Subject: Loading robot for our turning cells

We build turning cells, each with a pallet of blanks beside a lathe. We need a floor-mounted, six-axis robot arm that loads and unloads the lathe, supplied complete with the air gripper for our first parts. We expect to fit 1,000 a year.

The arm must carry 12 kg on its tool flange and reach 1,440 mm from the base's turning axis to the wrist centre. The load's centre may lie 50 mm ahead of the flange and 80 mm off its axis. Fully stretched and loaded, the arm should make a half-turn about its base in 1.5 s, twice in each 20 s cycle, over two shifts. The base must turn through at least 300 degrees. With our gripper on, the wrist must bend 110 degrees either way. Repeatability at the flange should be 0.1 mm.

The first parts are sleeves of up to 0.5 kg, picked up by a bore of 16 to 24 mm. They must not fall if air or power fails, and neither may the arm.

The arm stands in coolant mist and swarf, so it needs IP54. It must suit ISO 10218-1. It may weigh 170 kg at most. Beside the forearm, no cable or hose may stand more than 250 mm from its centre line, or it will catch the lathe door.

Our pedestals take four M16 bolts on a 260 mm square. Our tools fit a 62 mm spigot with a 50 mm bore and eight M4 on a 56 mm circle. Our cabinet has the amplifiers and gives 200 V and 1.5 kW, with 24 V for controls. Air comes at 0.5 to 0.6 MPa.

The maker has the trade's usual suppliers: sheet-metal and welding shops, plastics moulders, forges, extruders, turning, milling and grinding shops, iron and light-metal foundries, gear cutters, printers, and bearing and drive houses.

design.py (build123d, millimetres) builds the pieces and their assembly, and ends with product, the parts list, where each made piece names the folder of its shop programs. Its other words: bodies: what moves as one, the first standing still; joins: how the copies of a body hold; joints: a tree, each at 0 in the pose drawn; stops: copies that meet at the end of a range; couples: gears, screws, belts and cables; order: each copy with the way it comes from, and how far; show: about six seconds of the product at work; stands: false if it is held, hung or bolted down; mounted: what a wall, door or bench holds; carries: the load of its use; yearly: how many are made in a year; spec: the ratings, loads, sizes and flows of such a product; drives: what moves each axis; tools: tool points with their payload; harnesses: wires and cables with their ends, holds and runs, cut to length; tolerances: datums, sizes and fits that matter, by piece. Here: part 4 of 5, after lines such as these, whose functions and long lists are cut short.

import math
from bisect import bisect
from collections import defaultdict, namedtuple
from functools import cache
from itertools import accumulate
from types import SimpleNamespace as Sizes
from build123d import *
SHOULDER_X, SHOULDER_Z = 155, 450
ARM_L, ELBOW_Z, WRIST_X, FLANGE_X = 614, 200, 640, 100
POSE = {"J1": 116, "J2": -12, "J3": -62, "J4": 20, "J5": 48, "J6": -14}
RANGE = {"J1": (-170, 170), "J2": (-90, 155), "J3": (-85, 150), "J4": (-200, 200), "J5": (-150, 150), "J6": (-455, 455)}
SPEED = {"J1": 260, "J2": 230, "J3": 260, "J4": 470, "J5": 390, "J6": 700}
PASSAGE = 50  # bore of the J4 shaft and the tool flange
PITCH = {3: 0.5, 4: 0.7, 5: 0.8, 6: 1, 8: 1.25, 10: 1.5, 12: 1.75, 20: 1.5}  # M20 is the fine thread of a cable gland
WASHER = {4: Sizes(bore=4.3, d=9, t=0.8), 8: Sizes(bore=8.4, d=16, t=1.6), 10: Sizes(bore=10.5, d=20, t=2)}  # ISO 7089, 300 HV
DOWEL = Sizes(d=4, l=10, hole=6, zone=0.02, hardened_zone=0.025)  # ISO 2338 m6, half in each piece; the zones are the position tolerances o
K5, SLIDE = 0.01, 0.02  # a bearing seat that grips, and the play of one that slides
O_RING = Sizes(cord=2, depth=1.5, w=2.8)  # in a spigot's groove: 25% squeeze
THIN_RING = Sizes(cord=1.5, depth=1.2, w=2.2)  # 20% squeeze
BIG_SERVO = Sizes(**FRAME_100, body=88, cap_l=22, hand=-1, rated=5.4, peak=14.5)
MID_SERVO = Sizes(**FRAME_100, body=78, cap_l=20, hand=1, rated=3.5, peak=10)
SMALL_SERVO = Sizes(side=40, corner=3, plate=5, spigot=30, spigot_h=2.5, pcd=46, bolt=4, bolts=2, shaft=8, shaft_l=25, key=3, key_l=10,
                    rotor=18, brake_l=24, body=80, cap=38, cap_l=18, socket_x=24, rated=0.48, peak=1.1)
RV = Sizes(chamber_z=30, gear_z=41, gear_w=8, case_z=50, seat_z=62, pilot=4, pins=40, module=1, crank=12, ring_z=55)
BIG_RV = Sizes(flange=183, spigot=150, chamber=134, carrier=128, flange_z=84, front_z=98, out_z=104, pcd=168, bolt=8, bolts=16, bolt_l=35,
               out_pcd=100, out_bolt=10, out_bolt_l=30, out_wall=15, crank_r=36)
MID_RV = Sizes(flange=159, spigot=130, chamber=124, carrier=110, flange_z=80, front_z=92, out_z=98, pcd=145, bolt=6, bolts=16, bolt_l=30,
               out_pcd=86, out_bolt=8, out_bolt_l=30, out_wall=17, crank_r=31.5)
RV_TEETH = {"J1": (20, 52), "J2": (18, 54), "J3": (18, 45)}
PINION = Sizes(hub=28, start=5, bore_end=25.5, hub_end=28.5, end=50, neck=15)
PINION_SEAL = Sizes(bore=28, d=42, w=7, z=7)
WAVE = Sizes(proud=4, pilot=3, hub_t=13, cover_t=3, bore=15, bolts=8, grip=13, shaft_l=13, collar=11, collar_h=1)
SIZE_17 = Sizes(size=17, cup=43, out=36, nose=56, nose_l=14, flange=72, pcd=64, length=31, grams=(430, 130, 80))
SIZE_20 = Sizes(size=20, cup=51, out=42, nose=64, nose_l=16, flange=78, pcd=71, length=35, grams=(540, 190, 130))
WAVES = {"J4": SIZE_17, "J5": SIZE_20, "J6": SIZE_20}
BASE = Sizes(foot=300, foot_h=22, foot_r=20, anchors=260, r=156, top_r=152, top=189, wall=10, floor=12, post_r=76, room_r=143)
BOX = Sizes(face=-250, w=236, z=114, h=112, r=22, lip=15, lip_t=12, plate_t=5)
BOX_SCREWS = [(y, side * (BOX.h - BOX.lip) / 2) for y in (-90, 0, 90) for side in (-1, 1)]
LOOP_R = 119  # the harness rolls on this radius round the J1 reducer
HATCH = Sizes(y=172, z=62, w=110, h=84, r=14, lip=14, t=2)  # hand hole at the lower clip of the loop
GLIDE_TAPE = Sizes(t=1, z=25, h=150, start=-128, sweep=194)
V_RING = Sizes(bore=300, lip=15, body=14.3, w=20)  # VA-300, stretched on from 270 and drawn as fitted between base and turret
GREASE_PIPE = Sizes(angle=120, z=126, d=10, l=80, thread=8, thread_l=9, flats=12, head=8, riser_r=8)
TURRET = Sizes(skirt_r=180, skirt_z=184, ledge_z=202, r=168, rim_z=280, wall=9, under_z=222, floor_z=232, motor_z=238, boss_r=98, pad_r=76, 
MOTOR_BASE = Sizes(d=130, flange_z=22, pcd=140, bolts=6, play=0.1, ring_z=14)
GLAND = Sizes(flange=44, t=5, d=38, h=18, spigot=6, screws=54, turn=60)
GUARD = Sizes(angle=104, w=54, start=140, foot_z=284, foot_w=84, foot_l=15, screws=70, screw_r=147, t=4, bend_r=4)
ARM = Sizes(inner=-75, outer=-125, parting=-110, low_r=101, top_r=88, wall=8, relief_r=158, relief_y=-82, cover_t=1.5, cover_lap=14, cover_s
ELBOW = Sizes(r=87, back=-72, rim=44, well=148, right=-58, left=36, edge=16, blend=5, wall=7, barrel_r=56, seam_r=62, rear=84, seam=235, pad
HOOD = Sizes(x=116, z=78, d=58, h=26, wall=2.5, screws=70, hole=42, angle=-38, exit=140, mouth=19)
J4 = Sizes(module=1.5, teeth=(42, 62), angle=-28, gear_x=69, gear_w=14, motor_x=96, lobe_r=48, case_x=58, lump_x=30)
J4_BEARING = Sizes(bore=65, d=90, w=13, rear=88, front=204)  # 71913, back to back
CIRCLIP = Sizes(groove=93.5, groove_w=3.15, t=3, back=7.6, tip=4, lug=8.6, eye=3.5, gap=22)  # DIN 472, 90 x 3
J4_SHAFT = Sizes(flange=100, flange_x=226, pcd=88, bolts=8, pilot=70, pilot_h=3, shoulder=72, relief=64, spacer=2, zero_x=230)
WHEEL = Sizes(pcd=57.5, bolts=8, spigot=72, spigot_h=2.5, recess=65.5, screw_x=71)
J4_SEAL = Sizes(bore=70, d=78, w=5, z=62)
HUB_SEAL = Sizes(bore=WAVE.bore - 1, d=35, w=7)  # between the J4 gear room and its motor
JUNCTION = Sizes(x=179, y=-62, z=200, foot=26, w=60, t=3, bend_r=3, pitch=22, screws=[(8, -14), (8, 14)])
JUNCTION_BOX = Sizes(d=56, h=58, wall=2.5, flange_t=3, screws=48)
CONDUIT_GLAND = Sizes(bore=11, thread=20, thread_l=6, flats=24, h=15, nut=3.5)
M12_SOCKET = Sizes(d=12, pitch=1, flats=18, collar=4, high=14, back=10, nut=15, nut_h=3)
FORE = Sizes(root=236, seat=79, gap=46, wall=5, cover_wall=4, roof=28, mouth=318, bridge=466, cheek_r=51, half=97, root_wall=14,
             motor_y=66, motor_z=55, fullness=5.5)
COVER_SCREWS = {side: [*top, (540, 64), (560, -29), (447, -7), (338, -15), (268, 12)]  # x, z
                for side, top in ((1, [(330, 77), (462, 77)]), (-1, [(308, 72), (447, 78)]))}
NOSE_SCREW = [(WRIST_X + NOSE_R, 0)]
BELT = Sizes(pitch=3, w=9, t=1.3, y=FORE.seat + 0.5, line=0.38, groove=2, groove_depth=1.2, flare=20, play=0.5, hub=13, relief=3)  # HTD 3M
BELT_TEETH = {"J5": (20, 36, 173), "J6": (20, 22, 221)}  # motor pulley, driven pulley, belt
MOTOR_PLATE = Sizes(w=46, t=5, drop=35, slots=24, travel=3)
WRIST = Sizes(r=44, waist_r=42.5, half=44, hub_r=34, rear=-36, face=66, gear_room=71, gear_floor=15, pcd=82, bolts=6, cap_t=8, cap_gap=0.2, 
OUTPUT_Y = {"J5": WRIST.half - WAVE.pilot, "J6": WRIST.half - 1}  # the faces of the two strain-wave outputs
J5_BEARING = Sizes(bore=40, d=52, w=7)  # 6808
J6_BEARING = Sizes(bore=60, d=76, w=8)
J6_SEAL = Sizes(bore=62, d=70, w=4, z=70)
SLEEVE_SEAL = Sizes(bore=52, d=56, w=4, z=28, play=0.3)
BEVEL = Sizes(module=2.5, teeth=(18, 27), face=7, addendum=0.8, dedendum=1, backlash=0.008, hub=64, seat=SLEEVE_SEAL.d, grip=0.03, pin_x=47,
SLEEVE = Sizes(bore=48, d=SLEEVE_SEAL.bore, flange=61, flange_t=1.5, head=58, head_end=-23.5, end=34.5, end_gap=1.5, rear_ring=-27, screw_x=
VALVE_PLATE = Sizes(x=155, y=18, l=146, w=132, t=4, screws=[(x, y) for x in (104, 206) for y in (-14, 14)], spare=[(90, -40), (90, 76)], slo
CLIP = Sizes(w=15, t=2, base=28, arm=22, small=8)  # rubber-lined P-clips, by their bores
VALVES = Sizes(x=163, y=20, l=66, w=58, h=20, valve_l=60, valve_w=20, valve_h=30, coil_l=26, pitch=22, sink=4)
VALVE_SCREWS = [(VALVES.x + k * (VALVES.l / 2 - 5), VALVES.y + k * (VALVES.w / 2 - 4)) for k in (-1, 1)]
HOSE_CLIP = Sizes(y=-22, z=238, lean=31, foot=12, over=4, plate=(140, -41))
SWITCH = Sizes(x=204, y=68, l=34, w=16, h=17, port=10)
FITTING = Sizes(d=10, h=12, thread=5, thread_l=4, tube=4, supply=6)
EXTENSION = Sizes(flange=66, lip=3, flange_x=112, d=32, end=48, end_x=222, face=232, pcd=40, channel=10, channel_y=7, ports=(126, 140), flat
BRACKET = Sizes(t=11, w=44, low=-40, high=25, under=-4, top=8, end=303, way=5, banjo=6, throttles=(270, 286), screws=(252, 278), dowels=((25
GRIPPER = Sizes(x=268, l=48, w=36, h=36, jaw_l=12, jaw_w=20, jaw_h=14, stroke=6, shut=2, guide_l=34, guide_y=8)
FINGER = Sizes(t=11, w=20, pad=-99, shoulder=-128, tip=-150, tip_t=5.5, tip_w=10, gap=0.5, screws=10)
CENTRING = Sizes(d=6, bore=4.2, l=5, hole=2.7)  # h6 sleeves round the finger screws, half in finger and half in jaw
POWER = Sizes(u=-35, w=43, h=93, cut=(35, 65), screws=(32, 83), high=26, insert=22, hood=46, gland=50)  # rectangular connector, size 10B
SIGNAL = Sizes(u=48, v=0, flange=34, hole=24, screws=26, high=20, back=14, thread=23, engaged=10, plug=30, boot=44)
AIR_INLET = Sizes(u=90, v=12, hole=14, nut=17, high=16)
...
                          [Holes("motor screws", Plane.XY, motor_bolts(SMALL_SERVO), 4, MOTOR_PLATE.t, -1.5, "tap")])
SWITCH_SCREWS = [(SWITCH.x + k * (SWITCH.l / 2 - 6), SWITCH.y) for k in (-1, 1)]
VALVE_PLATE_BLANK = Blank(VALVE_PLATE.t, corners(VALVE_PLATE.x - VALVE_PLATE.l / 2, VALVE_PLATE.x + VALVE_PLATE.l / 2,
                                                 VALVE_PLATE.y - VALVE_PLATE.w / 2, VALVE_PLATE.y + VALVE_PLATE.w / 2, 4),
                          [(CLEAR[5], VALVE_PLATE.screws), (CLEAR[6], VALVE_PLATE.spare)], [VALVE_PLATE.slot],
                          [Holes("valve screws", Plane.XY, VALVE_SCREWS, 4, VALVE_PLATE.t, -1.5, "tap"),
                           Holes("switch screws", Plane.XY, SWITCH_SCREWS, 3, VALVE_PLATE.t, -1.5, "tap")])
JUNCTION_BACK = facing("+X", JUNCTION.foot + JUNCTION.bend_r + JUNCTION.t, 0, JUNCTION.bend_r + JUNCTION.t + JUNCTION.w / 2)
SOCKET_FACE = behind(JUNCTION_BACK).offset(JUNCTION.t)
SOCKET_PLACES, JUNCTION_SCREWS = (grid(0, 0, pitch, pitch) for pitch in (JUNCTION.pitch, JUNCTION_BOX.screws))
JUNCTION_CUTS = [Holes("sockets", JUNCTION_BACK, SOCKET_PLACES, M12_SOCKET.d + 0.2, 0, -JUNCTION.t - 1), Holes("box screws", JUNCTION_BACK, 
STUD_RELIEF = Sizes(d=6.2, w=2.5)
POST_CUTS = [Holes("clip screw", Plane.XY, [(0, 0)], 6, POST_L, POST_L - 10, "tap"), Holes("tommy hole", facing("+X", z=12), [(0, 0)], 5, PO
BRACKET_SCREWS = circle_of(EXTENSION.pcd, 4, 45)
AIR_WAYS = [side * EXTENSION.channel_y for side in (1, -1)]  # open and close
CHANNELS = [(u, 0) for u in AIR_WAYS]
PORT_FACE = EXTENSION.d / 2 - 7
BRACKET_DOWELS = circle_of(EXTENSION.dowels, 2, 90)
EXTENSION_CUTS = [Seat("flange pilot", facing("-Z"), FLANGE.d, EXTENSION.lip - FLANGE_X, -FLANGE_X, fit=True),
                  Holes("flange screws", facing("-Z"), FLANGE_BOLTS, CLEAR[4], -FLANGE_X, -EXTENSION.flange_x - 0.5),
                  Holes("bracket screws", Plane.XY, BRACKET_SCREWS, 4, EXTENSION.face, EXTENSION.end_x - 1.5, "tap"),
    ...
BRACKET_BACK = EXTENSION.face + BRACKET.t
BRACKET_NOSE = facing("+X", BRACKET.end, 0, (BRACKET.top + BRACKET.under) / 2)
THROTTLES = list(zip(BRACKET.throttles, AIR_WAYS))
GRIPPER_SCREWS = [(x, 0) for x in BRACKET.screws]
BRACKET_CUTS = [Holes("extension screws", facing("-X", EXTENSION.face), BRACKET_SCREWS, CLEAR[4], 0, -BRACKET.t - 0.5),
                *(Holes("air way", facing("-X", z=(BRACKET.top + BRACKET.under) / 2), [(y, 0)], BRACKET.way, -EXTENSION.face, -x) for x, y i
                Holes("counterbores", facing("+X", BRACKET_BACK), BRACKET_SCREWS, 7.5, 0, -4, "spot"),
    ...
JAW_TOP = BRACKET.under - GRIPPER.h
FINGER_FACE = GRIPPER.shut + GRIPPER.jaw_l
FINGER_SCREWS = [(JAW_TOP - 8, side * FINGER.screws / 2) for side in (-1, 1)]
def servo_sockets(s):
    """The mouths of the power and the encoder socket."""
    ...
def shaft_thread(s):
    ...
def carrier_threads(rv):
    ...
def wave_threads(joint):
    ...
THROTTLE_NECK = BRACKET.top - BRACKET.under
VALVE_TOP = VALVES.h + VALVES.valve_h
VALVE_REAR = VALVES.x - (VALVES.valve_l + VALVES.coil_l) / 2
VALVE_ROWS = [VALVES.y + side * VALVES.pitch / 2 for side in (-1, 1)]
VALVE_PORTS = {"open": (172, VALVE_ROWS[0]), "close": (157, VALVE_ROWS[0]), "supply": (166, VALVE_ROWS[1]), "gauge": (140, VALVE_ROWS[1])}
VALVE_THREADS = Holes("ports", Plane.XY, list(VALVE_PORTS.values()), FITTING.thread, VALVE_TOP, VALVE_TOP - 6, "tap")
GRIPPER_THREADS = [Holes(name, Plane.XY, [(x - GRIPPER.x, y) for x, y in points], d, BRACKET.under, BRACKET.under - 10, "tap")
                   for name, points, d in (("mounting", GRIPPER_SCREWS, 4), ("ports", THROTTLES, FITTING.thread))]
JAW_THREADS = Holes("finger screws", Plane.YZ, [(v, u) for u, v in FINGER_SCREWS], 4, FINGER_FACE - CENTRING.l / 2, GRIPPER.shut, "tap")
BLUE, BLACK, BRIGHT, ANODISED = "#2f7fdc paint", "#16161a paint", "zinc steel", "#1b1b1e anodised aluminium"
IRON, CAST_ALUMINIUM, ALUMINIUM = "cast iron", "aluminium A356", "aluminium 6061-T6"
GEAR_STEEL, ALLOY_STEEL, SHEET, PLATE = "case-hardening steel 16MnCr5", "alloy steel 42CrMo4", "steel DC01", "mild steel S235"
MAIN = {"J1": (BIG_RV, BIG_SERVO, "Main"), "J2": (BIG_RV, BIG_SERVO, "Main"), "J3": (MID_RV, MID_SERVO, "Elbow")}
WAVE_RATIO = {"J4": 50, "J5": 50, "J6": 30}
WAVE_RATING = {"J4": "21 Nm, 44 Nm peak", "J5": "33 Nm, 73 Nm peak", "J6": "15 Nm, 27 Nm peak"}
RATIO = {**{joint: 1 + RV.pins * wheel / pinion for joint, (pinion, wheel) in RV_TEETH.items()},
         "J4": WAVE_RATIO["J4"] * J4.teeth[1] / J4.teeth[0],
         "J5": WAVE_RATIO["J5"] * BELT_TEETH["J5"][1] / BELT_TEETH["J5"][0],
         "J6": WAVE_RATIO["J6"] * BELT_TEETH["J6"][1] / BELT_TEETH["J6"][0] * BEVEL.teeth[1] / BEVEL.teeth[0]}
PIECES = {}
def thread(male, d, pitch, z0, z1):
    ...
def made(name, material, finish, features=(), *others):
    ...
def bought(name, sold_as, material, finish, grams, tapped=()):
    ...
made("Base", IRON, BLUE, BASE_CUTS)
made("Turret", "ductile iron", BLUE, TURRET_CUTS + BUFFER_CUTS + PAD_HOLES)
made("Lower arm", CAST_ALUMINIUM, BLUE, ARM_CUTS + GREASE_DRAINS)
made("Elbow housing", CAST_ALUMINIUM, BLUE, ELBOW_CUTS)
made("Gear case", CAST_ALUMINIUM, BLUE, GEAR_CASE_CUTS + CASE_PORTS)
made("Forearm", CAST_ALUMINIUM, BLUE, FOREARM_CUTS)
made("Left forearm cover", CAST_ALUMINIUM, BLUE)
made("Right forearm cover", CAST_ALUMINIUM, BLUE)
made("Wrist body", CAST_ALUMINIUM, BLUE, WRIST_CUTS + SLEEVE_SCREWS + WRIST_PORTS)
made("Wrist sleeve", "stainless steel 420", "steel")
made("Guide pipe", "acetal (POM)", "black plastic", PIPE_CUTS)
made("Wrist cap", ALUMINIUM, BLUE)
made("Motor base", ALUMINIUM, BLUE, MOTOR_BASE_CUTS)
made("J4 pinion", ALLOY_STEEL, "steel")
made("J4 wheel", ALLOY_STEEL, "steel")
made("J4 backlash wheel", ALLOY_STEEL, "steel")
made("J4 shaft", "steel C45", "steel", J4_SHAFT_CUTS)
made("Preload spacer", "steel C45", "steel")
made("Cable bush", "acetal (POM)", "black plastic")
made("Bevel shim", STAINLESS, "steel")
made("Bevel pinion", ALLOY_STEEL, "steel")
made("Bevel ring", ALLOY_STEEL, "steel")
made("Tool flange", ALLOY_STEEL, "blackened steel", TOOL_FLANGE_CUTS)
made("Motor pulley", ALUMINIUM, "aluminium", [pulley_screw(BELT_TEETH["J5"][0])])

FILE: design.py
made("Motor plate", PLATE, BRIGHT, MOTOR_PLATE_BLANK.tapped)
made("Connector plate", PLATE, "#a9b07a zinc steel", CONNECTOR_PLATE.tapped)
made("Cable guard", PLATE, BRIGHT)
made("Shoulder hub cover", SHEET, BLUE)
made("Elbow hub cover", SHEET, BLUE)
made("Valve plate", PLATE, "#d9786c paint", VALVE_PLATE_BLANK.tapped)
made("Cable hood", "ABS", "black plastic")
made("Motor shroud", "ABS", "black plastic")
made("Junction box", "PC-ABS V0", "black plastic")
for name, pin in (("J1 stop pin", J1_PIN), ("Arm stop pin", ARM_PIN)):
    made(name, ALLOY_STEEL, "blackened steel", (), thread(True, STOP.stud, PITCH[STOP.stud], -pin.seat - STOP.stud_l, -pin.seat - STUD_RELIEF.w))
made("Hatch cover", SHEET, BLUE)
made("Socket bracket", PLATE, BRIGHT, JUNCTION_CUTS)
made("Harness post", "free-cutting steel 11SMnPb30", BRIGHT, POST_CUTS, thread(True, 8, PITCH[8], -12, -STUD_RELIEF.w))
made("Tool extension", ALUMINIUM, BLACK, EXTENSION_CUTS)
made("Gripper bracket", ALUMINIUM, BLACK, BRACKET_CUTS)
made("Finger", ALUMINIUM, ANODISED)
made("Battery board", "FR4", "green")
for size, servo, sold_as, masses in (
        ("Main", BIG_SERVO, "AC servo motor 200 V 1.3 kW 5.4 Nm, 5000 rpm at most, with 24 V brake and absolute encoder", (3300, 1000, 200, 1100)),
        ("Elbow", MID_SERVO, "AC servo motor 200 V 0.85 kW 3.5 Nm, 5000 rpm at most, with 24 V brake and absolute encoder", (2600, 1000, 200, 900)),
        ("Wrist", SMALL_SERVO, "AC servo motor 200 V 150 W 0.48 Nm, 6000 rpm at most, with 24 V brake and absolute encoder", (400, 160, 40, 130))):
    bought(f"{size} motor stator", sold_as, "steel", "aluminium" if servo is SMALL_SERVO else BLACK, masses[0])
    bought(f"{size} motor brake", sold_as, "steel", BLACK, masses[1])
    bought(f"{size} motor encoder", sold_as, "PBT-GF30", "black plastic", masses[2])
    bought(f"{size} motor rotor", sold_as, "steel", "steel", masses[3], threads([shaft_thread(servo)] * (servo is not SMALL_SERVO)))
for joint, (rv, _, _) in MAIN.items():
    sold_as = f"cycloidal reducer {'600' if rv is BIG_RV else '412'} Nm, {RATIO[joint]:.0f}:1, with main bearings and output seal"
    bought(f"{joint} reducer case", sold_as, "steel", "blackened steel", 2900 if rv is BIG_RV else 2000)
    bought(f"{joint} reducer carrier", sold_as, "steel", "steel", 5200 if rv is BIG_RV else 3500, threads([carrier_threads(rv)]))
    bought(f"{joint} crank gear", sold_as, "steel", "steel", 220 if rv is BIG_RV else 170)
    made(f"{joint} input pinion", GEAR_STEEL, "steel")
for joint, ratio in WAVE_RATIO.items():
    unit, drive = WAVES[joint], "Oldham hub" if joint == "J4" else "input shaft"
    sold_as = f"strain wave reducer size {unit.size}, {ratio}:1, {WAVE_RATING[joint]}, sealed crossed-roller output, keyed {drive}"
    bought(f"{joint} circular spline", sold_as, "steel", "steel", unit.grams[0])
    bought(f"{joint} flexspline", sold_as, "steel", "steel", unit.grams[1], threads([wave_threads(joint)]))
    bought(f"{joint} wave generator", sold_as, "steel", "steel", unit.grams[2])
for joint, (_, teeth, belt) in BELT_TEETH.items():
    made(f"{joint} pulley", ALUMINIUM, "aluminium", [pulley_screw(teeth)])
    bought(f"{joint} belt", f"toothed belt HTD {belt * BELT.pitch}-3M-{BELT.w}", "rubber CR", "black rubber", round(belt / 14))
for name, b, sold_as, grams in (("J4 bearing", J4_BEARING, "sealed angular contact ball bearing 71913", 100), ("J5 bearing", J5_BEARING, "sealed ball bearing 6808", 17),
                                ("J6 bearing", J6_BEARING, "crossed roller bearing", 45)):
    for ring in ("inner", "outer"):
        bought(f"{name} {ring} ring", f"{sold_as}, {b.bore} x {b.d} x {b.w}", "bearing steel 100Cr6", "steel", grams)
for name, seal in (("Pinion seal", PINION_SEAL), ("J4 seal", J4_SEAL), ("Hub seal", HUB_SEAL), ("J6 seal", J6_SEAL)):
    bought(name, f"radial shaft seal {seal.bore} x {seal.d} x {seal.w} NBR", "rubber NBR", "black rubber", 10)
bought("Sleeve seal", f"radial shaft seal {SLEEVE_SEAL.bore} x {SLEEVE_SEAL.d} x {SLEEVE_SEAL.w} with a spring-loaded PTFE lip", "PTFE", "black plastic", 2)
for bore, grams in ((CLIP.base, 22), (CLIP.arm, 19), (CLIP.small, 9)):
    bought(f"P-clip {bore}", f"rubber-lined P-clip {bore} mm, DIN 3016", "steel", "black rubber" if bore == CLIP.small else BRIGHT, grams)
bought("Stop sleeve", f"polyurethane tube {STOP.sleeve_bore} x {STOP.sleeve} x {STOP.sleeve_l}, 90 Shore A", "polyurethane rubber", "black rubber", 12)
bought("V-ring", f"V-ring VA-{V_RING.bore} NBR", "rubber NBR", "black rubber", 170)
bought("Glide tape", f"self-adhesive nylon wear tape {GLIDE_TAPE.h} x {GLIDE_TAPE.t}, from the roll", "PA6", "white plastic", 82)
bought("Gland", f"split flange gland with multi-hole insert, for a {CLIP.base + 1} mm bundle, IP65", "PA6", "black plastic", 20)
bought("Conduit gland", f"split cable gland M{CONDUIT_GLAND.thread} x 1.5 with face seal, for {CONDUIT_GLAND.bore} mm, IP66", "PA6", "black plastic", 7,
       [thread(True, CONDUIT_GLAND.thread, PITCH[CONDUIT_GLAND.thread], 0, -CONDUIT_GLAND.thread_l)])
bought("Gland nut", f"lock nut M{CONDUIT_GLAND.thread} x 1.5", "PA6", "black plastic", 1, [thread(False, CONDUIT_GLAND.thread, PITCH[CONDUIT_GLAND.thread], 0, CONDUIT_GLAND.nut)])
bought("Socket nut", f"lock nut M{M12_SOCKET.d} x {M12_SOCKET.pitch}", "brass", "chrome", 2, [thread(False, M12_SOCKET.d, M12_SOCKET.pitch, 0, M12_SOCKET.nut_h)])

bought("Buffer", f"polyurethane stop buffer {BUFFER.d} x {BUFFER.h}, 95 Shore A, {BUFFER.joules} J, with steel foot and M{BUFFER.stud} stud", "polyurethane rubber",
       "black rubber", 380, [thread(True, BUFFER.stud, PITCH[BUFFER.stud], 0, -BUFFER.stud_l)])
bought("Circlip", f"retaining ring for a {J4_BEARING.d} mm bore, {CIRCLIP.t} thick, DIN 472", "spring steel", "blackened steel", 36)
PIECES["Circlip"]["flexible"] = True
bought("Centring sleeve", f"ground centring sleeve {CENTRING.d} h6 x {CENTRING.l} for M4", "steel", "steel", 0.6)
for name, poles in (("Wrist power socket", "6 poles, 630 V 8 A"), ("Wrist encoder socket", "8 poles, screened")):
    bought(name, f"M12 panel socket with potted leads, {poles}, IP67", "brass", "chrome", 18, [thread(True, M12_SOCKET.d, M12_SOCKET.pitch, 0, -M12_SOCKET.back)])
for use in ("motor", "encoder"):
    bought(f"J4 {use} plug", f"gasketed {use} plug of the 40 mm servo, IP67", "PBT-GF30", "black plastic", 5)
bought("Hose clip", f"self-adhesive hose clip {FITTING.supply} mm", "PA6", "black plastic", 1)
bought("Spacer", "hexagon spacer M3 x 8, male-female", "brass", "brass", 2, [thread(True, 3, PITCH[3], 0, -BOX.plate_t), thread(False, 3, PITCH[3], BOARD.spacer, 1.5)])
bought("Battery", "encoder backup battery 3.6 V 2.4 Ah, primary cell in a holder with lead", "ABS", "black plastic", 28)
bought("Power socket", "heavy-duty bulkhead connector 10B, 250 V, frame with leading earth contacts and three modules: 8 poles of 16 A, twice 17 of 10 A", "aluminium", "#b9bcbc paint", 150)
bought("Power hood", "heavy-duty connector hood 10B, side entry, with insert", "aluminium", "#b9bcbc paint", 170)
bought("Signal socket", "M23 flange socket, 19 poles", "brass", "chrome", 50, [thread(True, SIGNAL.thread, 1, SIGNAL.high - SIGNAL.engaged - 2, SIGNAL.high)])
bought("Signal plug", "M23 angled plug, 19 poles", "PA6", "black plastic", 70, [thread(False, SIGNAL.thread, 1, 0, SIGNAL.engaged)])
bought("Air inlet", "bulkhead push-in union for 6 mm tube", "brass", "brass", 25, [thread(True, AIR_INLET.hole, 1, 0, -AIR_INLET.high)])
bought("Air inlet nut", "lock nut M14 x 1", "brass", "brass", 3, [thread(False, AIR_INLET.hole, 1, 0, 4)])
for name, tube in (("Fitting", FITTING.tube), ("Supply fitting", FITTING.supply)):
    bought(name, f"push-in fitting M5 for {tube} mm tube, with inside hexagon", "brass", "chrome", tube + 1, [thread(True, FITTING.thread, PITCH[5], 0, -FITTING.thread_l)])
bought("Blanking plug", f"screw plug M{SPARE_PORTS.thread} with collar", "steel", BRIGHT, 12, [thread(True, SPARE_PORTS.thread, PITCH[SPARE_PORTS.thread], 0, -SPARE_PORTS.l)])
bought("Grease nipple", "grease nipple DIN 71412 A, M6", "steel", BRIGHT, 3, [thread(True, 6, PITCH[6], 0, -5)])
bought("Grease pipe", f"grease nipple extension M{GREASE_PIPE.thread} to M6, {GREASE_PIPE.l + GREASE_PIPE.head} long", "steel", BRIGHT, 50,
       [thread(True, GREASE_PIPE.thread, PITCH[GREASE_PIPE.thread], 0, -GREASE_PIPE.thread_l), thread(False, 6, PITCH[6], GREASE_PIPE.l + GREASE_PIPE.head, GREASE_PIPE.l)])
bought("Elbow fitting", f"push-in 45 degree swivel elbow M5 for {FITTING.tube} mm tube", "brass", "chrome", 6, [thread(True, FITTING.thread, PITCH[5], 0, -FITTING.thread_l)])
bought("Throttle", "banjo bolt M5 with one-way needle throttle", "brass", "chrome", 18, [thread(True, FITTING.thread, PITCH[5], -THROTTLE_NECK, -THROTTLE_NECK - FITTING.thread)])
bought("Valve block", "valve manifold with a 5/2 and a 3/2 solenoid valve 24 V 1 W", "aluminium", "aluminium", 300, threads([VALVE_THREADS]))
bought("Valve coil", PIECES["Valve block"]["bought"], "PA6", "#3a3a40 plastic", 40)
bought("Pressure switch", "pressure switch 24 V, 0.1 to 0.7 MPa", "PBT-GF30", "#d8d2c8 plastic", 20)
# The gripper holds a part by opening in its bore. Its spring opens it, and so does the 5/2 valve at rest: it keeps the part without air or power.
bought("Gripper body", "pneumatic parallel gripper with roller guides, 25 mm cylinder, 6 mm a jaw, 140 N, 60 N by its opening spring alone", "aluminium", BLACK, 210,
       threads(GRIPPER_THREADS))
bought("Gripper jaw", PIECES["Gripper body"]["bought"], "steel", "blackened steel", 60, threads([JAW_THREADS]))
PIECES.update({"Grease plug": {"bought": "ISO4026 M6x8"}, "Set screw": {"bought": "ISO4026 M3x4"},
               **{name: {"bought": f"ISO2338 {DOWEL.d}x{DOWEL.l}"} for name in ("Case dowel", "Dowel")}, "Cross pin": {"bought": "ISO2338 3x6"},
               **{f"Washer M{d}": {"bought": f"ISO7089 M{d}"} for d in WASHER}})

# ================================================================ places, joints and order of assembly
ON_BASE = Rot(0, 0, 90)  # the connector box looks toward -y
ON_TURRET = ON_BASE * Rot(0, 0, POSE["J1"])
ON_ARM = ON_TURRET * Pos(SHOULDER_X, 0, SHOULDER_Z) * Rot(0, POSE["J2"], 0)
ON_ELBOW = ON_ARM * Pos(0, 0, ARM_L) * Rot(0, -POSE["J3"], 0)
ON_FOREARM = ON_ELBOW * Pos(0, 0, ELBOW_Z) * Rot(POSE["J4"], 0, 0)
ON_WRIST = ON_FOREARM * Pos(WRIST_X, 0, 0) * Rot(0, -POSE["J5"], 0)
ON_TOOL = ON_WRIST * Rot(POSE["J6"], 0, 0)
PLACES, BODIES, JOINS, JOINTS, COUPLES, DRIVES = defaultdict(list), defaultdict(list), [], [], [], []
MOTORS, CLIPS = {}, {}
OVER = Rot(180, 0, 0)


def up(z):
    return Pos(0, 0, z)


def turned_by(angle):
    return Rot(0, 0, angle)


def way(frame, direction=(0, 0, 1)):
    return (frame * Pos(direction)).position - frame.position


def place(piece, body, *frames):
    """Sets copies of a piece on a body and gives their names."""
    names = [f"{piece}-{len(PLACES[piece]) + k + 1}" for k in range(len(frames))]
    PLACES[piece] += frames
    BODIES[body] += names
    return names


def put(names, frame=None, travel=60):
    """A step of the order: the copies come down the frame's z axis."""
    return {"put": names, "from": way(frame), "travel": travel} if frame else {"put": names}


def led(step, frame, *moves):
    """The same step with several straight moves, from its place outward."""
    return {"put": step["put"], "path": [way(frame, move) for move in moves]}


def fit(piece, body, frame, travel=60, reverse=False):
    return put(place(piece, body, frame), frame * OVER if reverse else frame, travel)


def group(name, steps, frame, travel):
    """Built aside, then put as one."""
    return [{"group": name, "steps": steps}, put(["@" + name], frame, travel)]


def screws(d, length, body, frame, points=((0, 0),), button=False):
    name = f"{'Button screw' if button else 'Screw'} M{d}x{length}"
    PIECES[name] = {"bought": f"{'ISO7380' if button else 'ISO4762'} M{d}x{length}"}
    return put(place(name, body, *(frame * Pos(u, v) for u, v in points)), frame, length + 10)


def o_rings(bore, kind, body, frame, points=((0, 0),), travel=25):
    PIECES[f"O-ring {bore}"] = {"bought": f"ORING {bore}x{kind.cord}"}
    return put(place(f"O-ring {bore}", body, *(frame * Pos(u, v) for u, v in points)), frame, travel)


def hub_bolts(rv, hub):
    """The lower arm's bolts into a carrier; washers spread their load on the aluminium."""
    seat = hub * up(rv.out_z + rv.out_wall - ARM.washer_sink)
    return [put(place(f"Washer M{rv.out_bolt}", "lower arm", *(seat * Pos(u, v) for u, v in carrier_bolts(rv))), seat, 30),
            screws(rv.out_bolt, rv.out_bolt_l, "lower arm", seat * up(WASHER[rv.out_bolt].t), carrier_bolts(rv))]


def joined(step, other, how):
    JOINS.extend([name, other, how] for name in step["put"])
    return step


def dowels(body, frame, points, into, piece="Dowel", proud=DOWEL.l / 2):
    """Pressed into the face that the frame stands on."""
    return joined(put(place(piece, body, *(frame * Pos(u, v, proud - DOWEL.l) for u, v in points)), frame, 15), into, "press")


def hinge(name, on, moves, frame):
    limits = {"range": [end - POSE[name] for end in RANGE[name]]} if name in RANGE else {}
    JOINTS.append({"name": name, "type": "hinge", "on": on, "moves": moves, "at": frame.position, "axis": way(frame), **limits})


def clip(name, body, link, seat, bore=CLIP.arm):
    frame, small = link * seat.location, bore < CLIP.arm
    steps = [fit(f"P-clip {bore}", body, frame, 40), screws(*((4, 8) if small else (6, 10)), body, frame * up(CLIP.t))]
    CLIPS[name] = {"by": steps[0]["put"][0], "at": (frame * Pos(0, *clip_offsets(bore))).position, "along": way(frame, (1, 0, 0))}
    return steps


def stop_pins(piece, pin, body, face, points):
    """Each pin is screwed in with thread locker, and its sleeve is pushed on."""
    steps = []
    for frame in (face * Pos(u, v) for u, v in points):
        steps.append(fit(piece, body, frame, pin.seat + STOP.stud_l + 10))
        steps.append(joined(fit("Stop sleeve", body, frame * up(pin.free - 1), STOP.sleeve_l + 10), steps[-1]["put"][0], "press"))
    return steps


def conduit_gland(name, body, frame):
    step = fit("Conduit gland", body, frame, 20)
    CLIPS[name] = {"by": step["put"][0], "at": (frame * up((CONDUIT_GLAND.h - CONDUIT_GLAND.thread_l) / 2)).position, "along": way(frame)}
    return step


def motor(joint, size, servo, body, frame, shaft_angle=0):
    """A servo with its rotor's hinge and the joint's drive; the gearing passes 80% in the main axes and 68% in the wrist."""
    stator, brake, encoder = (place(f"{size} motor {part}", body, frame)[0] for part in ("stator", "brake", "encoder"))
    rotor, = place(f"{size} motor rotor", f"{joint} rotor", frame * turned_by(shaft_angle))
    hinge(f"{joint} rotor", body, f"{joint} rotor", frame)
    gain = RATIO[joint] * (0.8 if joint in MAIN else 0.68)
    DRIVES.append({"joint": joint, "by": [stator, rotor], "rated": int(servo.rated * gain), "peak": int(servo.peak * gain), "speed": SPEED[joint], "brake": True,
                   **({"with": "J5"} if joint == "J6" else {})})
    MOTORS[joint] = [(copy, frame * mouth.location) for copy, mouth in zip((brake, encoder), servo_sockets(servo))]
    return put([stator, brake, encoder, rotor])


def reducer(joint, housing, body, output, face):
    """Seal, cycloidal reducer and bolt ring of a main joint."""
    rv, (pinion, wheel) = MAIN[joint][0], RV_TEETH[joint]
    parts = place(f"{joint} reducer case", body, face) + place(f"{joint} reducer carrier", output[0], output[1])
    sense = round(way(face).dot(next(j["axis"] for j in JOINTS if j["name"] == joint))) * (1 if joint == "J2" else -1)
    for k in range(3):
        crank, angle = f"{joint} crank {k + 1}", 120 * k
        frame = output[1] * turned_by(angle) * Pos(rv.crank_r) * turned_by(180 + (180 + angle * pinion) / wheel)
        parts += place(f"{joint} crank gear", crank, frame)
        hinge(crank, output[0], crank, frame)
        COUPLES.append({"follows": crank, "drive": joint, "ratio": -sense * RV.pins, "between": [parts[-1], parts[0]], "unit": True})
    COUPLES.append({"follows": f"{joint} rotor", "drive": joint, "ratio": sense * RATIO[joint], "between": [f"{joint} input pinion-1", parts[2]], "planet": True})
    ports = zip(["Grease plug"], J1_OUTLET) if joint == "J1" else zip(["Grease nipple", "Grease plug"], GREASE_PORTS)
    return [joined(fit("Pinion seal", body, face * up(PINION_SEAL.z), 30, True), housing, "press"),
            *group(f"{joint} reducer", [put(parts), o_rings(ring_bore(rv.spigot), O_RING, body, face * up(RV.ring_z) * OVER)], face, 70),
            screws(rv.bolt, rv.bolt_l, body, face * up(rv.flange_z), case_bolts(rv)),
            *(fit(piece, body, face * OVER * Pos(u, v), 20) for piece, (u, v) in ports)]


def main_motor(joint, body, face, carrier):
    """Servo and keyed pinion, slid into mesh with the three crank gears."""
    _, servo, size = MAIN[joint]
    angle = (face.inverse() * carrier).orientation.Z
    steps = [motor(joint, size, servo, body, face, angle), fit(f"{joint} input pinion", f"{joint} rotor", carrier, 30), screws(5, 35, f"{joint} rotor", face * up(PINION.end))]
    aside, lowered = group(f"{joint} motor", steps, face * OVER, 110)
    if joint == "J1":  # it comes down behind the cheek
        lowered = led(lowered, ON_TURRET, (0, 0, 57), (-45, 0, 0), (0, 0, 60))
    return [aside, lowered, screws(servo.bolt, 25, body, face * OVER * up(servo.plate), motor_bolts(servo))]


def wave_unit(joint, body, output, generator, frame, output_angle, generator_angle):
    """Case, flexspline and wave generator of a strain-wave unit."""
    return put([*place(f"{joint} circular spline", body, frame), *place(f"{joint} flexspline", output, frame * turned_by(output_angle)),
                *place(f"{joint} wave generator", generator, frame * turned_by(generator_angle))])


def bearing(name, inner, outer, frame, joins=("press", "glue")):
    """Both rings, each with its body and the copy that it is seated on. The outer ring slides in with a retaining compound that can be undone."""
    rings = [place(f"{name} {ring} ring", body, frame)[0] for ring, (body, _) in (("inner", inner), ("outer", outer))]
    JOINS.extend([ring, seat, how] for ring, (_, seat), how in zip(rings, (inner, outer), joins) if how)
    return rings


def pulley(piece, body, frame, flange_out=False):
    """The key drives it, and the set screw keeps it against the shaft's shoulder."""
    return [fit(piece, body, frame, 20, flange_out), fit("Set screw", body, frame * facing("-X", z=BELT.w / 2).location * up(SMALL_SERVO.shaft / 2 + 4), 14)]


def input_angle(joint):
    """The driven pulley's set screw looks along the belt, between its strands."""
    return -SIDE[joint] * math.degrees(math.asin(FORE.motor_z / belt_span(joint)))


def belt_drive(joint):
    """Wrist motor on its slotted plate, and the belt to the strain-wave unit."""
    side = SIDE[joint]
    face = ON_FOREARM * Plane((MOTOR_X[joint], side * FORE.motor_y, FORE.motor_z), x_dir=(-side, 0, 0), z_dir=(0, side, 0)).location
    steps = [motor(joint, "Wrist", SMALL_SERVO, "forearm", face), fit("Motor plate", "forearm", face, 30),
             screws(4, 10, "forearm", face * OVER * up(SMALL_SERVO.plate), flipped(motor_bolts(SMALL_SERVO))),
             *pulley("Motor pulley", f"{joint} rotor", face * up(BELT.y - FORE.motor_y))]
    belt = place(f"{joint} belt", "forearm", ON_FOREARM * facing("-Y", y=side * (BELT.y + BELT.w / 2)).location)
    COUPLES.append({"follows": f"{joint} rotor", "drive": f"{joint} input", "between": [steps[3]["put"][0], f"{joint} pulley-1"], "belt": belt[0]})
    return [*group(f"{joint} motor", steps, face, 130), put(belt, face, 20),
            *pulley(f"{joint} pulley", f"{joint} input", AT_CHEEK[joint] * up(BELT.y + BELT.w) * OVER * turned_by(input_angle(joint)), True),
            screws(4, 12, "forearm", face * up(MOTOR_PLATE.t), [window[:2] for window in MOTOR_PLATE_BLANK.windows])]


AT_J1, AT_J2, AT_J3 = ON_TURRET * J1_FACE.location, ON_TURRET * J2_FACE.location, ON_ELBOW * J3_FACE.location
AT_POST, AT_LOW_HUB, AT_TOP_HUB = ON_BASE * J1_FACE.location, ON_ARM * LOW_HUB.location, ON_ARM * TOP_HUB.location
AT_J4, AT_J4_DRIVE, AT_SHAFT = ON_ELBOW * J4_AXIS.location, ON_ELBOW * J4_DRIVE.location, ON_FOREARM * J6_AXIS.location
AT_J6, AT_FLANGE = ON_WRIST * J6_AXIS.location, ON_TOOL * J6_AXIS.location
AT_CHEEK = {joint: ON_FOREARM * Pos(WRIST_X) * side_face(side).location for joint, side in SIDE.items()}
AT_BOX, AT_VALVES = ON_BASE * BOX_FACE.location, ON_ELBOW * VALVE_FACE.location * up(VALVE_PLATE.t)
OUTSIDE, INSIDE = AT_BOX * up(BOX.plate_t), AT_BOX * Rot(0, 180, 0)  # the connector plate's two faces
AT_GRIPPER, AT_JUNCTION = ON_TOOL * Pos(GRIPPER.x), ON_ELBOW * JUNCTION_FACE.location
J4_RINGS = ("forearm", "J4 shaft-1"), ("elbow", "Elbow housing-1")
hinge("J1", "base", "turret", ON_TURRET * up(TURRET.skirt_z - 20))
hinge("J2", "turret", "lower arm", AT_J2 * up(BIG_RV.flange_z) * OVER)
hinge("J3", "lower arm", "elbow", AT_J3 * up(MID_RV.flange_z))
hinge("J4", "elbow", "forearm", AT_J4 * up(J4_BEARING.front))
hinge("J5", "forearm", "wrist", AT_CHEEK["J6"])
hinge("J6", "wrist", "tool", AT_J6 * up(J6_BEARING_X))


def build_shoulder():
    """Base, turret and lower arm."""
    pipe = ON_BASE * GREASE_FACE.location * up(BASE.post_r + 1)
    steps = [put(place("Base", "base", ON_BASE)), joined(fit("Glide tape", "base", ON_BASE * turned_by(GLIDE_TAPE.start), BASE.top), "Base-1", "glue"),
             joined(fit("V-ring", "base", ON_BASE * up(V_RING_Z), 30), "Base-1", "press"),
             *stop_pins("J1 stop pin", J1_PIN, "base", ON_BASE * J1_PIN_FACE.location, [(0, 0)]),
             fit("Grease pipe", "base", pipe, GREASE_PIPE.l + 20), fit("Grease nipple", "base", pipe * up(GREASE_PIPE.l + GREASE_PIPE.head), 15),
             screws(5, 8, "base", ON_BASE * EARTH_FACE.location * up(1), EARTH_SCREWS)]
    motor_base = [put(place("Motor base", "turret", AT_J1)), o_rings(ring_bore(MOTOR_BASE.d), O_RING, "turret", AT_J1 * up(MOTOR_BASE.ring_z) * OVER)]
    turret = [put(place("Turret", "turret", ON_TURRET)),
              *group("motor base", motor_base, AT_J1, 70), screws(5, 16, "turret", AT_J1 * up(RV.chamber_z), MOTOR_BASE_SCREWS),
              *reducer("J1", "Motor base-1", "turret", ("base", AT_POST), AT_J1), *reducer("J2", "Turret-1", "turret", ("lower arm", AT_LOW_HUB), AT_J2),
              *stop_pins("Arm stop pin", ARM_PIN, "turret", ON_TURRET * J2_PIN_FACE.location, [J2_PIN]), fit("Buffer", "turret", ON_TURRET * BUFFER_FACE.location, 30)]
    return [*steps, *group("turret", turret, ON_BASE, 80),
            screws(BIG_RV.out_bolt, BIG_RV.out_bolt_l, "base", AT_POST * up(BIG_RV.out_z + BIG_RV.out_wall), carrier_bolts(BIG_RV)),
            *main_motor("J1", "turret", AT_J1, AT_POST),
            put(place("Lower arm", "lower arm", ON_ARM), AT_LOW_HUB),
            *hub_bolts(BIG_RV, AT_LOW_HUB),
            *main_motor("J2", "turret", AT_J2, AT_LOW_HUB),
            screws(5, 8, "lower arm", ON_ARM * ARM_EARTH.location * up(1))]

def build_elbow():
    """Elbow housing with the J3 drive, the J4 motor and the hub covers."""
    shroud, face = ON_ELBOW * SHROUD_FACE.location, AT_J4_DRIVE * up(J4.motor_x) * turned_by(J4.angle - 90) * OVER
    elbow = [put(place("Elbow housing", "elbow", ON_ELBOW)), *(fit("Circlip", "elbow", ON_ELBOW * flank.location, 45) for flank in CIRCLIP_FACES),
             joined(fit("Hub seal", "elbow", AT_J4_DRIVE * up(ELBOW.rear + HUB_SEAL.w) * OVER, 20), "Elbow housing-1", "press"),
             *reducer("J3", "Elbow housing-1", "elbow", ("lower arm", AT_TOP_HUB), AT_J3),
             fit("Motor shroud", "elbow", shroud, 20), screws(4, 10, "elbow", shroud * up(SHROUD.wall), SHROUD_SCREWS, True),
             *main_motor("J3", "elbow", AT_J3, AT_TOP_HUB),
             led(motor("J4", "Wrist", SMALL_SERVO, "elbow", face), face, (0, 0, -25.5), (0, -80, 0)),
             *(led(screws(4, 12, "elbow", face * OVER * up(SMALL_SERVO.plate), [(u, v)]), face, (0, 0, -14), (max(u, 0) / 2, 0, -1), (0, -70, 0))
               for u, v in flipped(motor_bolts(SMALL_SERVO))),
             fit("Harness post", "elbow", ON_ELBOW * POST_FACE.location, 20),
             *stop_pins("Arm stop pin", ARM_PIN, "elbow", ON_ELBOW * J3_PIN_FACE.location, J3_PINS)]
    steps = [*group("elbow", elbow, AT_J3 * OVER, 60), *hub_bolts(MID_RV, AT_TOP_HUB)]
    for piece, (hub, rv, _), drain in zip(("Shoulder hub cover", "Elbow hub cover"), ARM_HUBS, GREASE_DRAINS):
        seat = ON_ARM * hub.location * up(hub.origin.Y - ARM.outer)
        steps += [fit("Grease plug", "lower arm", ON_ARM * hub.location * up(drain.top), 25),
                  fit(piece, "lower arm", seat), screws(4, 8, "lower arm", seat * up(ARM.cover_t), hub_cover_screws(rv), True)]
    return steps


def build_wrist():
    """Hollow flange, its bearing and the bevel ring in the wrist body."""
    ring = [put(place("Bevel ring", "tool", AT_FLANGE)),
            joined(fit("Sleeve seal", "tool", AT_FLANGE * up(SLEEVE_SEAL.z + SLEEVE_SEAL.w) * OVER, 35, True), "Bevel ring-1", "press")]
    flange = [put(place("Tool flange", "tool", AT_FLANGE)),
              put(bearing("J6 bearing", ("tool", "Tool flange-1"), ("wrist", "Wrist body-1"), AT_J6 * up(J6_BEARING_X)), AT_J6 * OVER, 40),
              *group("bevel ring", ring, AT_FLANGE * OVER, 30),
              *(joined(fit("Cross pin", "tool", AT_FLANGE * pin.on.location * up(PASSAGE / 2 + 0.5), 12), "Bevel ring-1", "press") for pin in RING_PINS)]
    JOINS.append(["Bevel ring-1", "Tool flange-1", "press"])
    cap = [put(place("Wrist cap", "wrist", AT_J6)), joined(fit("J6 seal", "wrist", AT_J6 * up(J6_SEAL.z + J6_SEAL.w) * OVER, 10, True), "Wrist cap-1", "press")]
    return [put(place("Wrist body", "wrist", ON_WRIST)), *group("flange", flange, AT_J6, 60), *group("cap", cap, AT_J6, 40),
            screws(3, 10, "wrist", AT_J6 * up(WRIST_CAP_CUTS[1].floor), WRIST_CAP_SCREWS),
            *(fit(piece, "wrist", ON_WRIST * port.on.location * up(port.top + proud), 15) for piece, port, proud in zip(("Grease nipple", "Grease plug"), WRIST_PORTS, (0, 1)))]


def build_forearm():
    """The wrist between the cheeks, both strain-wave units, the belt drives and the hollow shaft."""
    left, right = AT_CHEEK["J5"], AT_CHEEK["J6"]
    mesh = POSE["J5"] - POSE["J6"] * BEVEL.teeth[1] / BEVEL.teeth[0]
    pinion = right * turned_by(mesh)
    j5 = wave_unit("J5", "forearm", "wrist", "J5 input", left * up(OUTPUT_Y["J5"]) * OVER, POSE["J5"], input_angle("J5"))
    inward = ON_WRIST * side_face(-1).location
    sleeve = [put(place("Wrist sleeve", "wrist", AT_J6)), o_rings(ring_bore(SLEEVE.head), O_RING, "wrist", AT_J6 * up(SLEEVE.rear_ring) * OVER)]
    bevel = [put(place("Bevel pinion", "J6 pinion", pinion)),
             put(bearing("J5 bearing", ("J6 pinion", "Bevel pinion-1"), ("wrist", "Wrist body-1"), right * up(PINION_BACK - J5_BEARING.w)), right, 20)]
    j6 = [wave_unit("J6", "forearm", "J6 pinion", "J6 input", right * up(PINION_BACK) * OVER, -mesh, input_angle("J6")),
          fit("Bevel shim", "forearm", right * up(wave_seat("J6")), 25, True), *group("bevel pinion", bevel, right * OVER, 20),
          screws(4, 20, "J6 pinion", pinion * up(PINION_TOE) * OVER, BEVEL_BOLTS, True)]
    hinge("J5 input", "forearm", "J5 input", left)
    hinge("J6 input", "forearm", "J6 input", right)
    hinge("J6 pinion", "wrist", "J6 pinion", right)
    # When J5 moves, the J6 motor must turn with it to keep the flange still; the couples give only its turn for J6
    COUPLES.extend([{"follows": "J5 input", "drive": "J5", "ratio": WAVE_RATIO["J5"], "between": ["J5 wave generator-1", "J5 flexspline-1"], "unit": True},
                    {"follows": "J6 pinion", "drive": "J6", "ratio": -BEVEL.teeth[1] / BEVEL.teeth[0], "between": ["Bevel pinion-1", "Bevel ring-1"]},
                    {"follows": "J6 input", "drive": "J6 pinion", "ratio": -WAVE_RATIO["J6"], "between": ["J6 wave generator-1", "J6 flexspline-1"], "unit": True}])
    heads = {joint: AT_CHEEK[joint] * up(y + SIZE_20.nose_l + WAVE.grip) for joint, y in OUTPUT_Y.items()}
    return [put(place("Forearm", "forearm", ON_FOREARM)), *group("wrist", build_wrist(), AT_SHAFT, 110),
            *group("J5 unit", [j5, dowels("wrist", inward * up(-OUTPUT_Y["J5"]), J5_DOWELS, "J5 flexspline-1")], left, 50), screws(3, 20, "forearm", heads["J5"], WAVE_BOLTS["J5"]),
            put(place("Washer M4", "wrist", *(inward * Pos(u, v, -WRIST.screw_y) for u, v in J5_BOLTS)), inward, 30),
            screws(4, 20, "wrist", inward * up(WASHER[4].t - WRIST.screw_y), J5_BOLTS),  # through the right cheek's bore
            *group("J6 unit", j6, right, 60), screws(3, 20, "forearm", heads["J6"], WAVE_BOLTS["J6"]),
            *group("wrist sleeve", sleeve, AT_J6 * OVER, 75),
            *(fit("Set screw", "wrist", ON_WRIST * screw.on.location * up((SLEEVE.head - SLIDE) / 2 + 4), 12) for screw in SLEEVE_SCREWS),
            *belt_drive("J5"), *belt_drive("J6"),
            *clip("forearm", "forearm", ON_FOREARM, WRIST_CLIP, CLIP.small), *clip("tubes", "forearm", ON_FOREARM, TUBE_CLIP, CLIP.small),
            fit("Guide pipe", "forearm", AT_SHAFT, 90, True),
            led(conduit_gland("pipe", "forearm", AT_SHAFT * PIPE_SEAT.location), ON_FOREARM, (0, 8, 0), (4, 17, 0), (10, 0, 0), (0, 60, 0)),
            fit("J4 shaft", "forearm", AT_SHAFT, 20, True),
            screws(5, 20, "forearm", AT_SHAFT * up(J4_SHAFT.flange_x) * OVER, ROOT_BOLTS),
            put(bearing("J4 bearing", *J4_RINGS, AT_J4 * up(J4_BEARING.front)), AT_J4 * OVER, 140)]  # warmed, and pushed home by its inner ring


def build_j4():
    """The forearm slides in with its front bearing; the rear bearing, the wheel and the gear case follow from behind."""
    rear, output, shaft_end = AT_J4 * OVER, AT_J4_DRIVE * up(J4_OUTPUT), AT_SHAFT * up(GEAR_FRONT) * OVER
    mesh = J4.angle + 180 + (180 + (J4.angle - POSE["J4"] - WHEEL_PLAY / 2) * J4.teeth[1]) / J4.teeth[0]
    case = [put(place("Gear case", "elbow", ON_ELBOW)), joined(fit("J4 seal", "elbow", AT_J4 * up(J4_SEAL.z), 30), "Gear case-1", "press"),
            put(wave_unit("J4", "elbow", "J4 pinion", "J4 rotor", output, mesh, J4.angle - 90)["put"], output, 45),
            screws(3, 20, "elbow", output * up(WAVE.grip - SIZE_17.length), WAVE_BOLTS["J4"]),
            fit("J4 pinion", "J4 pinion", AT_J4_DRIVE * turned_by(mesh), 25),
            screws(4, 16, "J4 pinion", AT_J4_DRIVE * turned_by(mesh) * up(J4_PINION_CUTS[1].floor), PINION_BOLTS),
            *(fit(piece, "elbow", ON_ELBOW * port.on.location * up(port.top), 15) for piece, port in zip(("Grease nipple", "Grease plug"), CASE_PORTS))]
    hinge("J4 pinion", "elbow", "J4 pinion", output)
    COUPLES.extend([{"follows": "J4 pinion", "drive": "J4", "ratio": -J4.teeth[1] / J4.teeth[0], "between": ["J4 pinion-1", "J4 wheel-1"]},
                    {"follows": "J4 rotor", "drive": "J4 pinion", "ratio": WAVE_RATIO["J4"], "between": ["J4 wave generator-1", "J4 flexspline-1"], "unit": True}])
    return [*group("forearm", build_forearm(), AT_J4, 190),
            put(bearing("J4 bearing", *J4_RINGS, AT_J4 * up(J4_BEARING.rear), (None, "glue")), rear, 30), fit("Preload spacer", "forearm", AT_SHAFT, 20, True),
            dowels("forearm", shaft_end, WHEEL_DOWELS, "J4 shaft-1", proud=DOWEL.l - DOWEL.hole),
            fit("J4 wheel", "forearm", AT_SHAFT, 20, True), fit("J4 backlash wheel", "forearm", AT_SHAFT * turned_by(WHEEL_PLAY), 20, True),
            screws(4, 20, "forearm", AT_SHAFT * up(WHEEL.screw_x) * OVER, WHEEL_BOLTS),
            dowels("elbow", rear * up(-ELBOW.rear), flipped(CASE_DOWELS), "Elbow housing-1", "Case dowel"),
            *group("gear case", case, rear, 35), screws(4, 20, "elbow", rear * up(CASE_GRIP - ELBOW.rear), flipped(CASE_SCREWS)),
            joined(fit("Cable bush", "forearm", AT_SHAFT, 45, True), "J4 backlash wheel-1", "press")]


def build_junction():
    """Sockets, box and gland are closed round the wrist's harness on the bench."""
    front, back = AT_JUNCTION * SOCKET_FACE.location, AT_JUNCTION * JUNCTION_BACK.location
    sockets = [place(f"Wrist {kind} socket", "elbow", front * Pos(u, v))[0] for kind, (u, v) in zip(("power", "encoder") * 2, SOCKET_PLACES)]
    box = [put(place("Junction box", "elbow", back)), conduit_gland("junction", "elbow", back * up(JUNCTION_BOX.h)),
           fit("Gland nut", "elbow", back * up(JUNCTION_BOX.h - JUNCTION_BOX.wall) * OVER, JUNCTION_BOX.h)]
    junction = [put(place("Socket bracket", "elbow", AT_JUNCTION)), put(sockets, front, 15),
                put(place("Socket nut", "elbow", *(back * Pos(u, v) for u, v in SOCKET_PLACES)), back, 15),
                *group("junction box", box, back, 20), screws(3, 6, "elbow", back * up(JUNCTION_BOX.flange_t), JUNCTION_SCREWS)]
    return [*group("junction", junction, AT_JUNCTION, 30), screws(4, 10, "elbow", AT_JUNCTION * up(JUNCTION.t), JUNCTION.screws)]


def clamp_harness():
    """The clips are closed round the laid harness; the lowest is reached through the hatch."""
    low, screw = clip("base", "base", ON_BASE, BASE_CLIP, CLIP.base)
    gland = ON_TURRET * NECK_FACE.location
    CLIPS["turret"] = {"by": "Gland-1", "at": (gland * up((GLAND.h - GLAND.spigot) / 2)).position, "along": way(gland)}
    return [led(low, ON_BASE, (0, 3, 0), (0, 0, 22), (0, 90, 0)), screw,
            led(fit("Gland", "turret", gland), ON_TURRET, NECK_FACE.z_dir * 8, (0, 0, 90)), screws(4, 12, "turret", gland * up(GLAND.t), GLAND_SCREWS),
            *clip("shoulder", "turret", ON_TURRET, SHOULDER_CLIP.rotated((0, 0, -BOW.turn))), *clip("arm low", "lower arm", ON_ARM, ARM_CLIP_SEATS[0]),
            *clip("arm top", "lower arm", ON_ARM, ARM_CLIP_SEATS[1]), *clip("elbow", "elbow", ON_ELBOW, ELBOW_CLIP),
            *(joined(fit(f"J4 {use} plug", "elbow", mouth, 8), copy, "press") for use, (copy, mouth) in zip(("motor", "encoder"), MOTORS["J4"]))]


def build_valves():
    fittings = [place("Supply fitting" if port == "supply" else "Fitting", "elbow", AT_VALVES * Pos(x, y, VALVE_TOP))[0] for port, (x, y) in VALVE_PORTS.items()]
    coils = [AT_VALVES * Pos(VALVE_REAR + VALVES.valve_l, y, VALVES.h) for y in VALVE_ROWS]
    hose_clip = ON_ELBOW * facing("-X", J4.case_x, HOSE_CLIP.y, HOSE_CLIP.z).location * turned_by(HOSE_CLIP.lean - 90)
    plate_clip = ON_ELBOW * facing("-Z", *HOSE_CLIP.plate, ELBOW.pad_z).location
    for k, (name, frame) in enumerate((("arch", hose_clip), ("plate", plate_clip))):
        CLIPS[name] = {"by": f"Hose clip-{k + 1}", "at": (frame * up(HOSE_CLIP.over)).position, "along": way(frame, (1, 0, 0))}
    first = joined(fit("Hose clip", "elbow", hose_clip, 15), "Gear case-1", "glue")
    plate = [put(place("Valve plate", "elbow", AT_VALVES * up(-VALVE_PLATE.t))), joined(fit("Hose clip", "elbow", plate_clip, 15), "Valve plate-1", "glue")]
    return [first, *group("valve plate", plate, AT_VALVES, 20), screws(5, 12, "elbow", AT_VALVES, VALVE_PLATE.screws, True),
            put(place("Valve block", "elbow", AT_VALVES) + place("Valve coil", "elbow", *coils), AT_VALVES, 20),
            screws(4, 20, "elbow", AT_VALVES * up(VALVES.h - VALVES.sink), VALVE_SCREWS), put(fittings, AT_VALVES, 15),
            fit("Pressure switch", "elbow", AT_VALVES * Pos(SWITCH.x, SWITCH.y), 20), screws(3, 20, "elbow", AT_VALVES * up(SWITCH.h), SWITCH_SCREWS)]


def build_tool():
    hand = [put(place("Gripper body", "tool", AT_GRIPPER) + place("Gripper jaw", "front jaw", AT_GRIPPER) + place("Gripper jaw", "rear jaw", AT_GRIPPER * turned_by(180))),
            dowels("tool", ON_TOOL * up(BRACKET.under), BRACKET.dowels, "Gripper body-1")]
    for jaw, frame in (("front jaw", AT_GRIPPER), ("rear jaw", AT_GRIPPER * turned_by(180))):
        outward = frame * Plane.XZ.location * Plane.YZ.location
        hand += [put(place("Centring sleeve", jaw, *(outward * Pos(u, v, FINGER_FACE) for u, v in FINGER_SCREWS)), outward, 15),
                 put(place("Finger", jaw, frame * Plane.XZ.location), outward, 30), screws(4, 20, jaw, outward * up(FINGER_FACE + FINGER.t), FINGER_SCREWS, True)]
        JOINTS.append({"name": jaw, "type": "slide", "on": "tool", "moves": jaw, "at": (frame * Pos(FINGER_FACE / 2, 0, JAW_TOP + 8)).position,
                       "axis": way(outward), "range": [0, GRIPPER.stroke]})
        # One piston moves both jaws together; each has a drive with its half of the force
        DRIVES.append({"joint": jaw, "by": ["Gripper body-1", BODIES[jaw][0]], "rated": 70, "peak": 80, "speed": 100})
    return [dowels("tool", AT_FLANGE * up(FLANGE_X), FLANGE_DOWEL, "Tool flange-1"),
            fit("Tool extension", "tool", AT_FLANGE, 20), screws(4, 20, "tool", AT_FLANGE * up(EXTENSION.flange_x), FLANGE_BOLTS),
            put(place("Elbow fitting", "tool", *(ON_TOOL * Pos(x, y, PORT_FACE) for x, y in zip(EXTENSION.ports, AIR_WAYS))), ON_TOOL, 15),
            o_rings(EXTENSION.channel, THIN_RING, "tool", AT_FLANGE * up(EXTENSION.face - THIN_RING.depth / 2), CHANNELS),
            dowels("tool", AT_FLANGE * up(EXTENSION.face), BRACKET_DOWELS, "Tool extension-1"),
            put(place("Gripper bracket", "tool", ON_TOOL), AT_FLANGE, 20), screws(4, 16, "tool", AT_FLANGE * up(BRACKET_BACK - 4), BRACKET_SCREWS),
            o_rings(BRACKET.banjo, THIN_RING, "tool", ON_TOOL * up(BRACKET.under + THIN_RING.depth / 2) * OVER, flipped(THROTTLES)),
            *group("gripper", hand, ON_TOOL * OVER, 50), screws(4, 20, "tool", ON_TOOL * up(BRACKET.top), GRIPPER_SCREWS),
            o_rings(BRACKET.banjo, THIN_RING, "tool", ON_TOOL * up(BRACKET.top - THIN_RING.depth / 2), THROTTLES),
            put(place("Throttle", "tool", *(ON_TOOL * Pos(x, y, BRACKET.top) for x, y in THROTTLES)), ON_TOOL, 30),
            screws(5, 8, "tool", ON_TOOL * BRACKET_NOSE.location)]


def mirrored(points):
    return [(-u, v) for u, v in points]

def build_connector_plate():
    power, signal, board = OUTSIDE * Pos(POWER.u), OUTSIDE * Pos(SIGNAL.u, SIGNAL.v), INSIDE * Pos(-BOARD.u, 0, BOARD.spacer)
    plate = [put(place("Connector plate", "base", AT_BOX)),
             fit("Power socket", "base", power, 30), screws(4, 8, "base", OUTSIDE * up(4), POWER_SCREWS),
             fit("Signal socket", "base", signal, 25), screws(3, 6, "base", OUTSIDE * up(3), SIGNAL_SCREWS),
             fit("Air inlet", "base", OUTSIDE * Pos(AIR_INLET.u, AIR_INLET.v), 25), fit("Air inlet nut", "base", INSIDE * Pos(-AIR_INLET.u, AIR_INLET.v), 20),
             put(place("Blanking plug", "base", *(OUTSIDE * Pos(u, v) for u, v in SPARE_PORTS.at)), OUTSIDE, 15),
             put(place("Spacer", "base", *(INSIDE * Pos(u, v) for u, v in mirrored(BOARD_POSTS))), INSIDE, 10),
             fit("Battery board", "base", board, 20), screws(3, 6, "base", board * up(BOARD.t), BOARD.holes),
             fit("Battery", "base", INSIDE * Pos(-BATTERY.u), 30), screws(3, 6, "base", INSIDE * up(2), mirrored(BATTERY_SCREWS)),
             screws(5, 6, "base", INSIDE * up(1), mirrored([EARTH_STUD]))]
    return [*group("connector plate", plate, AT_BOX, 45), screws(5, 12, "base", OUTSIDE, BOX_SCREWS, True),
            joined(fit("Power hood", "base", power * up(POWER.high), 20), "Power socket-1", "press"),  # plugged, and locked by levers that aren't drawn
            fit("Signal plug", "base", signal * up(SIGNAL.high - SIGNAL.engaged), 20)]


def close_covers():
    guard, hood, hatch = ON_TURRET * GUARD_FACE.location, ON_ELBOW * HOOD_FACE.location, ON_BASE * HATCH_FACE.location
    steps = [fit("Hatch cover", "base", hatch, 20), screws(5, 12, "base", hatch * up(HATCH.t), HATCH_SCREWS, True),
             fit("Cable guard", "turret", guard, 30), screws(5, 12, "turret", guard * up(GUARD.t), GUARD_SCREWS, True),
             fit("Cable hood", "elbow", hood, 70), screws(4, 8, "elbow", hood * up(HOOD.wall), HOOD_SCREWS, True)]
    for piece, side in (("Left forearm cover", 1), ("Right forearm cover", -1)):
        face = ON_FOREARM * side_face(side, FORE.seat + COVER_GRIP).location
        steps += [put(place(piece, "forearm", ON_FOREARM), face, 30), screws(4, 10, "forearm", face, on_side(COVER_SCREWS[side], side)),
                  screws(3, 10, "forearm", face, NOSE_SCREW)]
    return steps


ORDER = [*build_shoulder(), *build_elbow(), *build_j4(), *build_junction(), *build_valves(), *clamp_harness(), *build_connector_plate(), *close_covers(), *build_tool()]

# ================================================================ wiring
# Rails, all from the cabinet, which holds their breakers and fuses:
#   200 V three-phase from six amplifiers: J1 and J2 8 A (22 A peak) on the power socket's 16 A module; J3 5.2 A (15 A) and J4 to J6 1.6 A (4 A) on the first
#     10 A module. The contacts' ratings hold without end; the amplifiers allow the peaks for 3 seconds, and keep the mean at the motors' rating
#   24 V for the brakes, one relay output each: 0.5 A at J1 to J3, 0.3 A at J4 to J6, two cores of each motor's cable, on the second 10 A module
#   24 V, 0.2 A for the two valves (outputs) and the pressure switch (input): valve cable, the last five contacts of that module
#   5 V, 0.6 A and a twisted pair for each encoder: signal socket, battery board, one screened cable each; 3.6 V from the battery keeps the counts
# The stop buttons are on the cabinet and its pendant: they open the amplifiers' contactors and the brake relays, and all six brakes fall.
# Earth: the socket's two leading contacts go to the base and to the connector plate, and a wire goes on from the base to the lower arm. Turret, elbow and
# forearm are bonded by their motors' earth cores. The lugs lie on bare metal under toothed washers, which aren't drawn
# Every encoder screen has a pin of its own, and the board's plated holes take it to the plate. A diode and a resistor protect the cell.
ENCODER_SOCKETS = {joint: (f"J{k + 2}", (9.5 - 19 * (k % 2), 12 - 10 * (k // 2))) for k, joint in enumerate(POSE)}  # reference and place on the board
SIGNAL_NETS = ["+5V", "0V", *(f"{joint}_D{pole}" for joint in POSE for pole in "PN"), "SCREEN"]
VALVE_NETS = ["+24V", "0V_IO", "PRESSURE", "RELEASE", "DUMP"]
MOTOR_CABLES = dict(zip(POSE, [(8, 1.65, 8.8)] * 2 + [(5.2, 0.82, 7.2)] + [(1.6, 0.34, 5.6)] * 3))  # amps a phase, mm2 (AWG15, 18 and 22), diameter
COLOURS = ["red", "black", "white", "grey", "blue", "yellow", "green"]
WRIST_SOCKETS = {f"{joint} {use}": (f"Wrist {kind} socket", k) for k, joint in enumerate(SIDE) for use, kind in (("motor", "power"), ("encoder", "encoder"))}


def encoder_nets(joint):
    return ["+5V", "0V", "VBAT", "0V", f"{joint}_DP", f"{joint}_DN", "SCREEN"]


def motor_cores(joint):
    """Net, colour and amps."""
    amps = [MOTOR_CABLES[joint][0]] * 3 + [0.5 if joint in MAIN else 0.3] * 2 + [0]
    brake = [colour + " 0.34 mm2" * (joint in MAIN) for colour in COLOURS[3:5]]
    return zip([*(f"{joint}_{net}" for net in ("U", "V", "W", "BRAKE", "BRAKE_0V")), "PE"], [*COLOURS[:3], *brake, "green-yellow"], amps)


def on(frame, *points):
    return [(frame * Pos(point)).position for point in points]


def end(copy, by, frame):
    return {"on": copy, "by": by, "keyed": "numbered sleeve", "at": frame.position, "out": way(frame), "row": way(frame, (1, 0, 0))}


def breakout(frame, point, along):
    return {"at": on(frame, point)[0], "along": way(frame, along).normalized()}


def fitting(number, piece="Fitting"):
    return end(f"{piece}-{number}", "fitting", PLACES[piece][number - 1] * up(FITTING.h))


def hose(colour, start, finish, d=FITTING.tube):
    return {"kind": f"{colour} PU air hose", "d": d, "colour": colour, "from": start, "to": finish}


def round_j1(*points):
    return [(*polar(LOOP_R, angle), z) for angle, z in points]
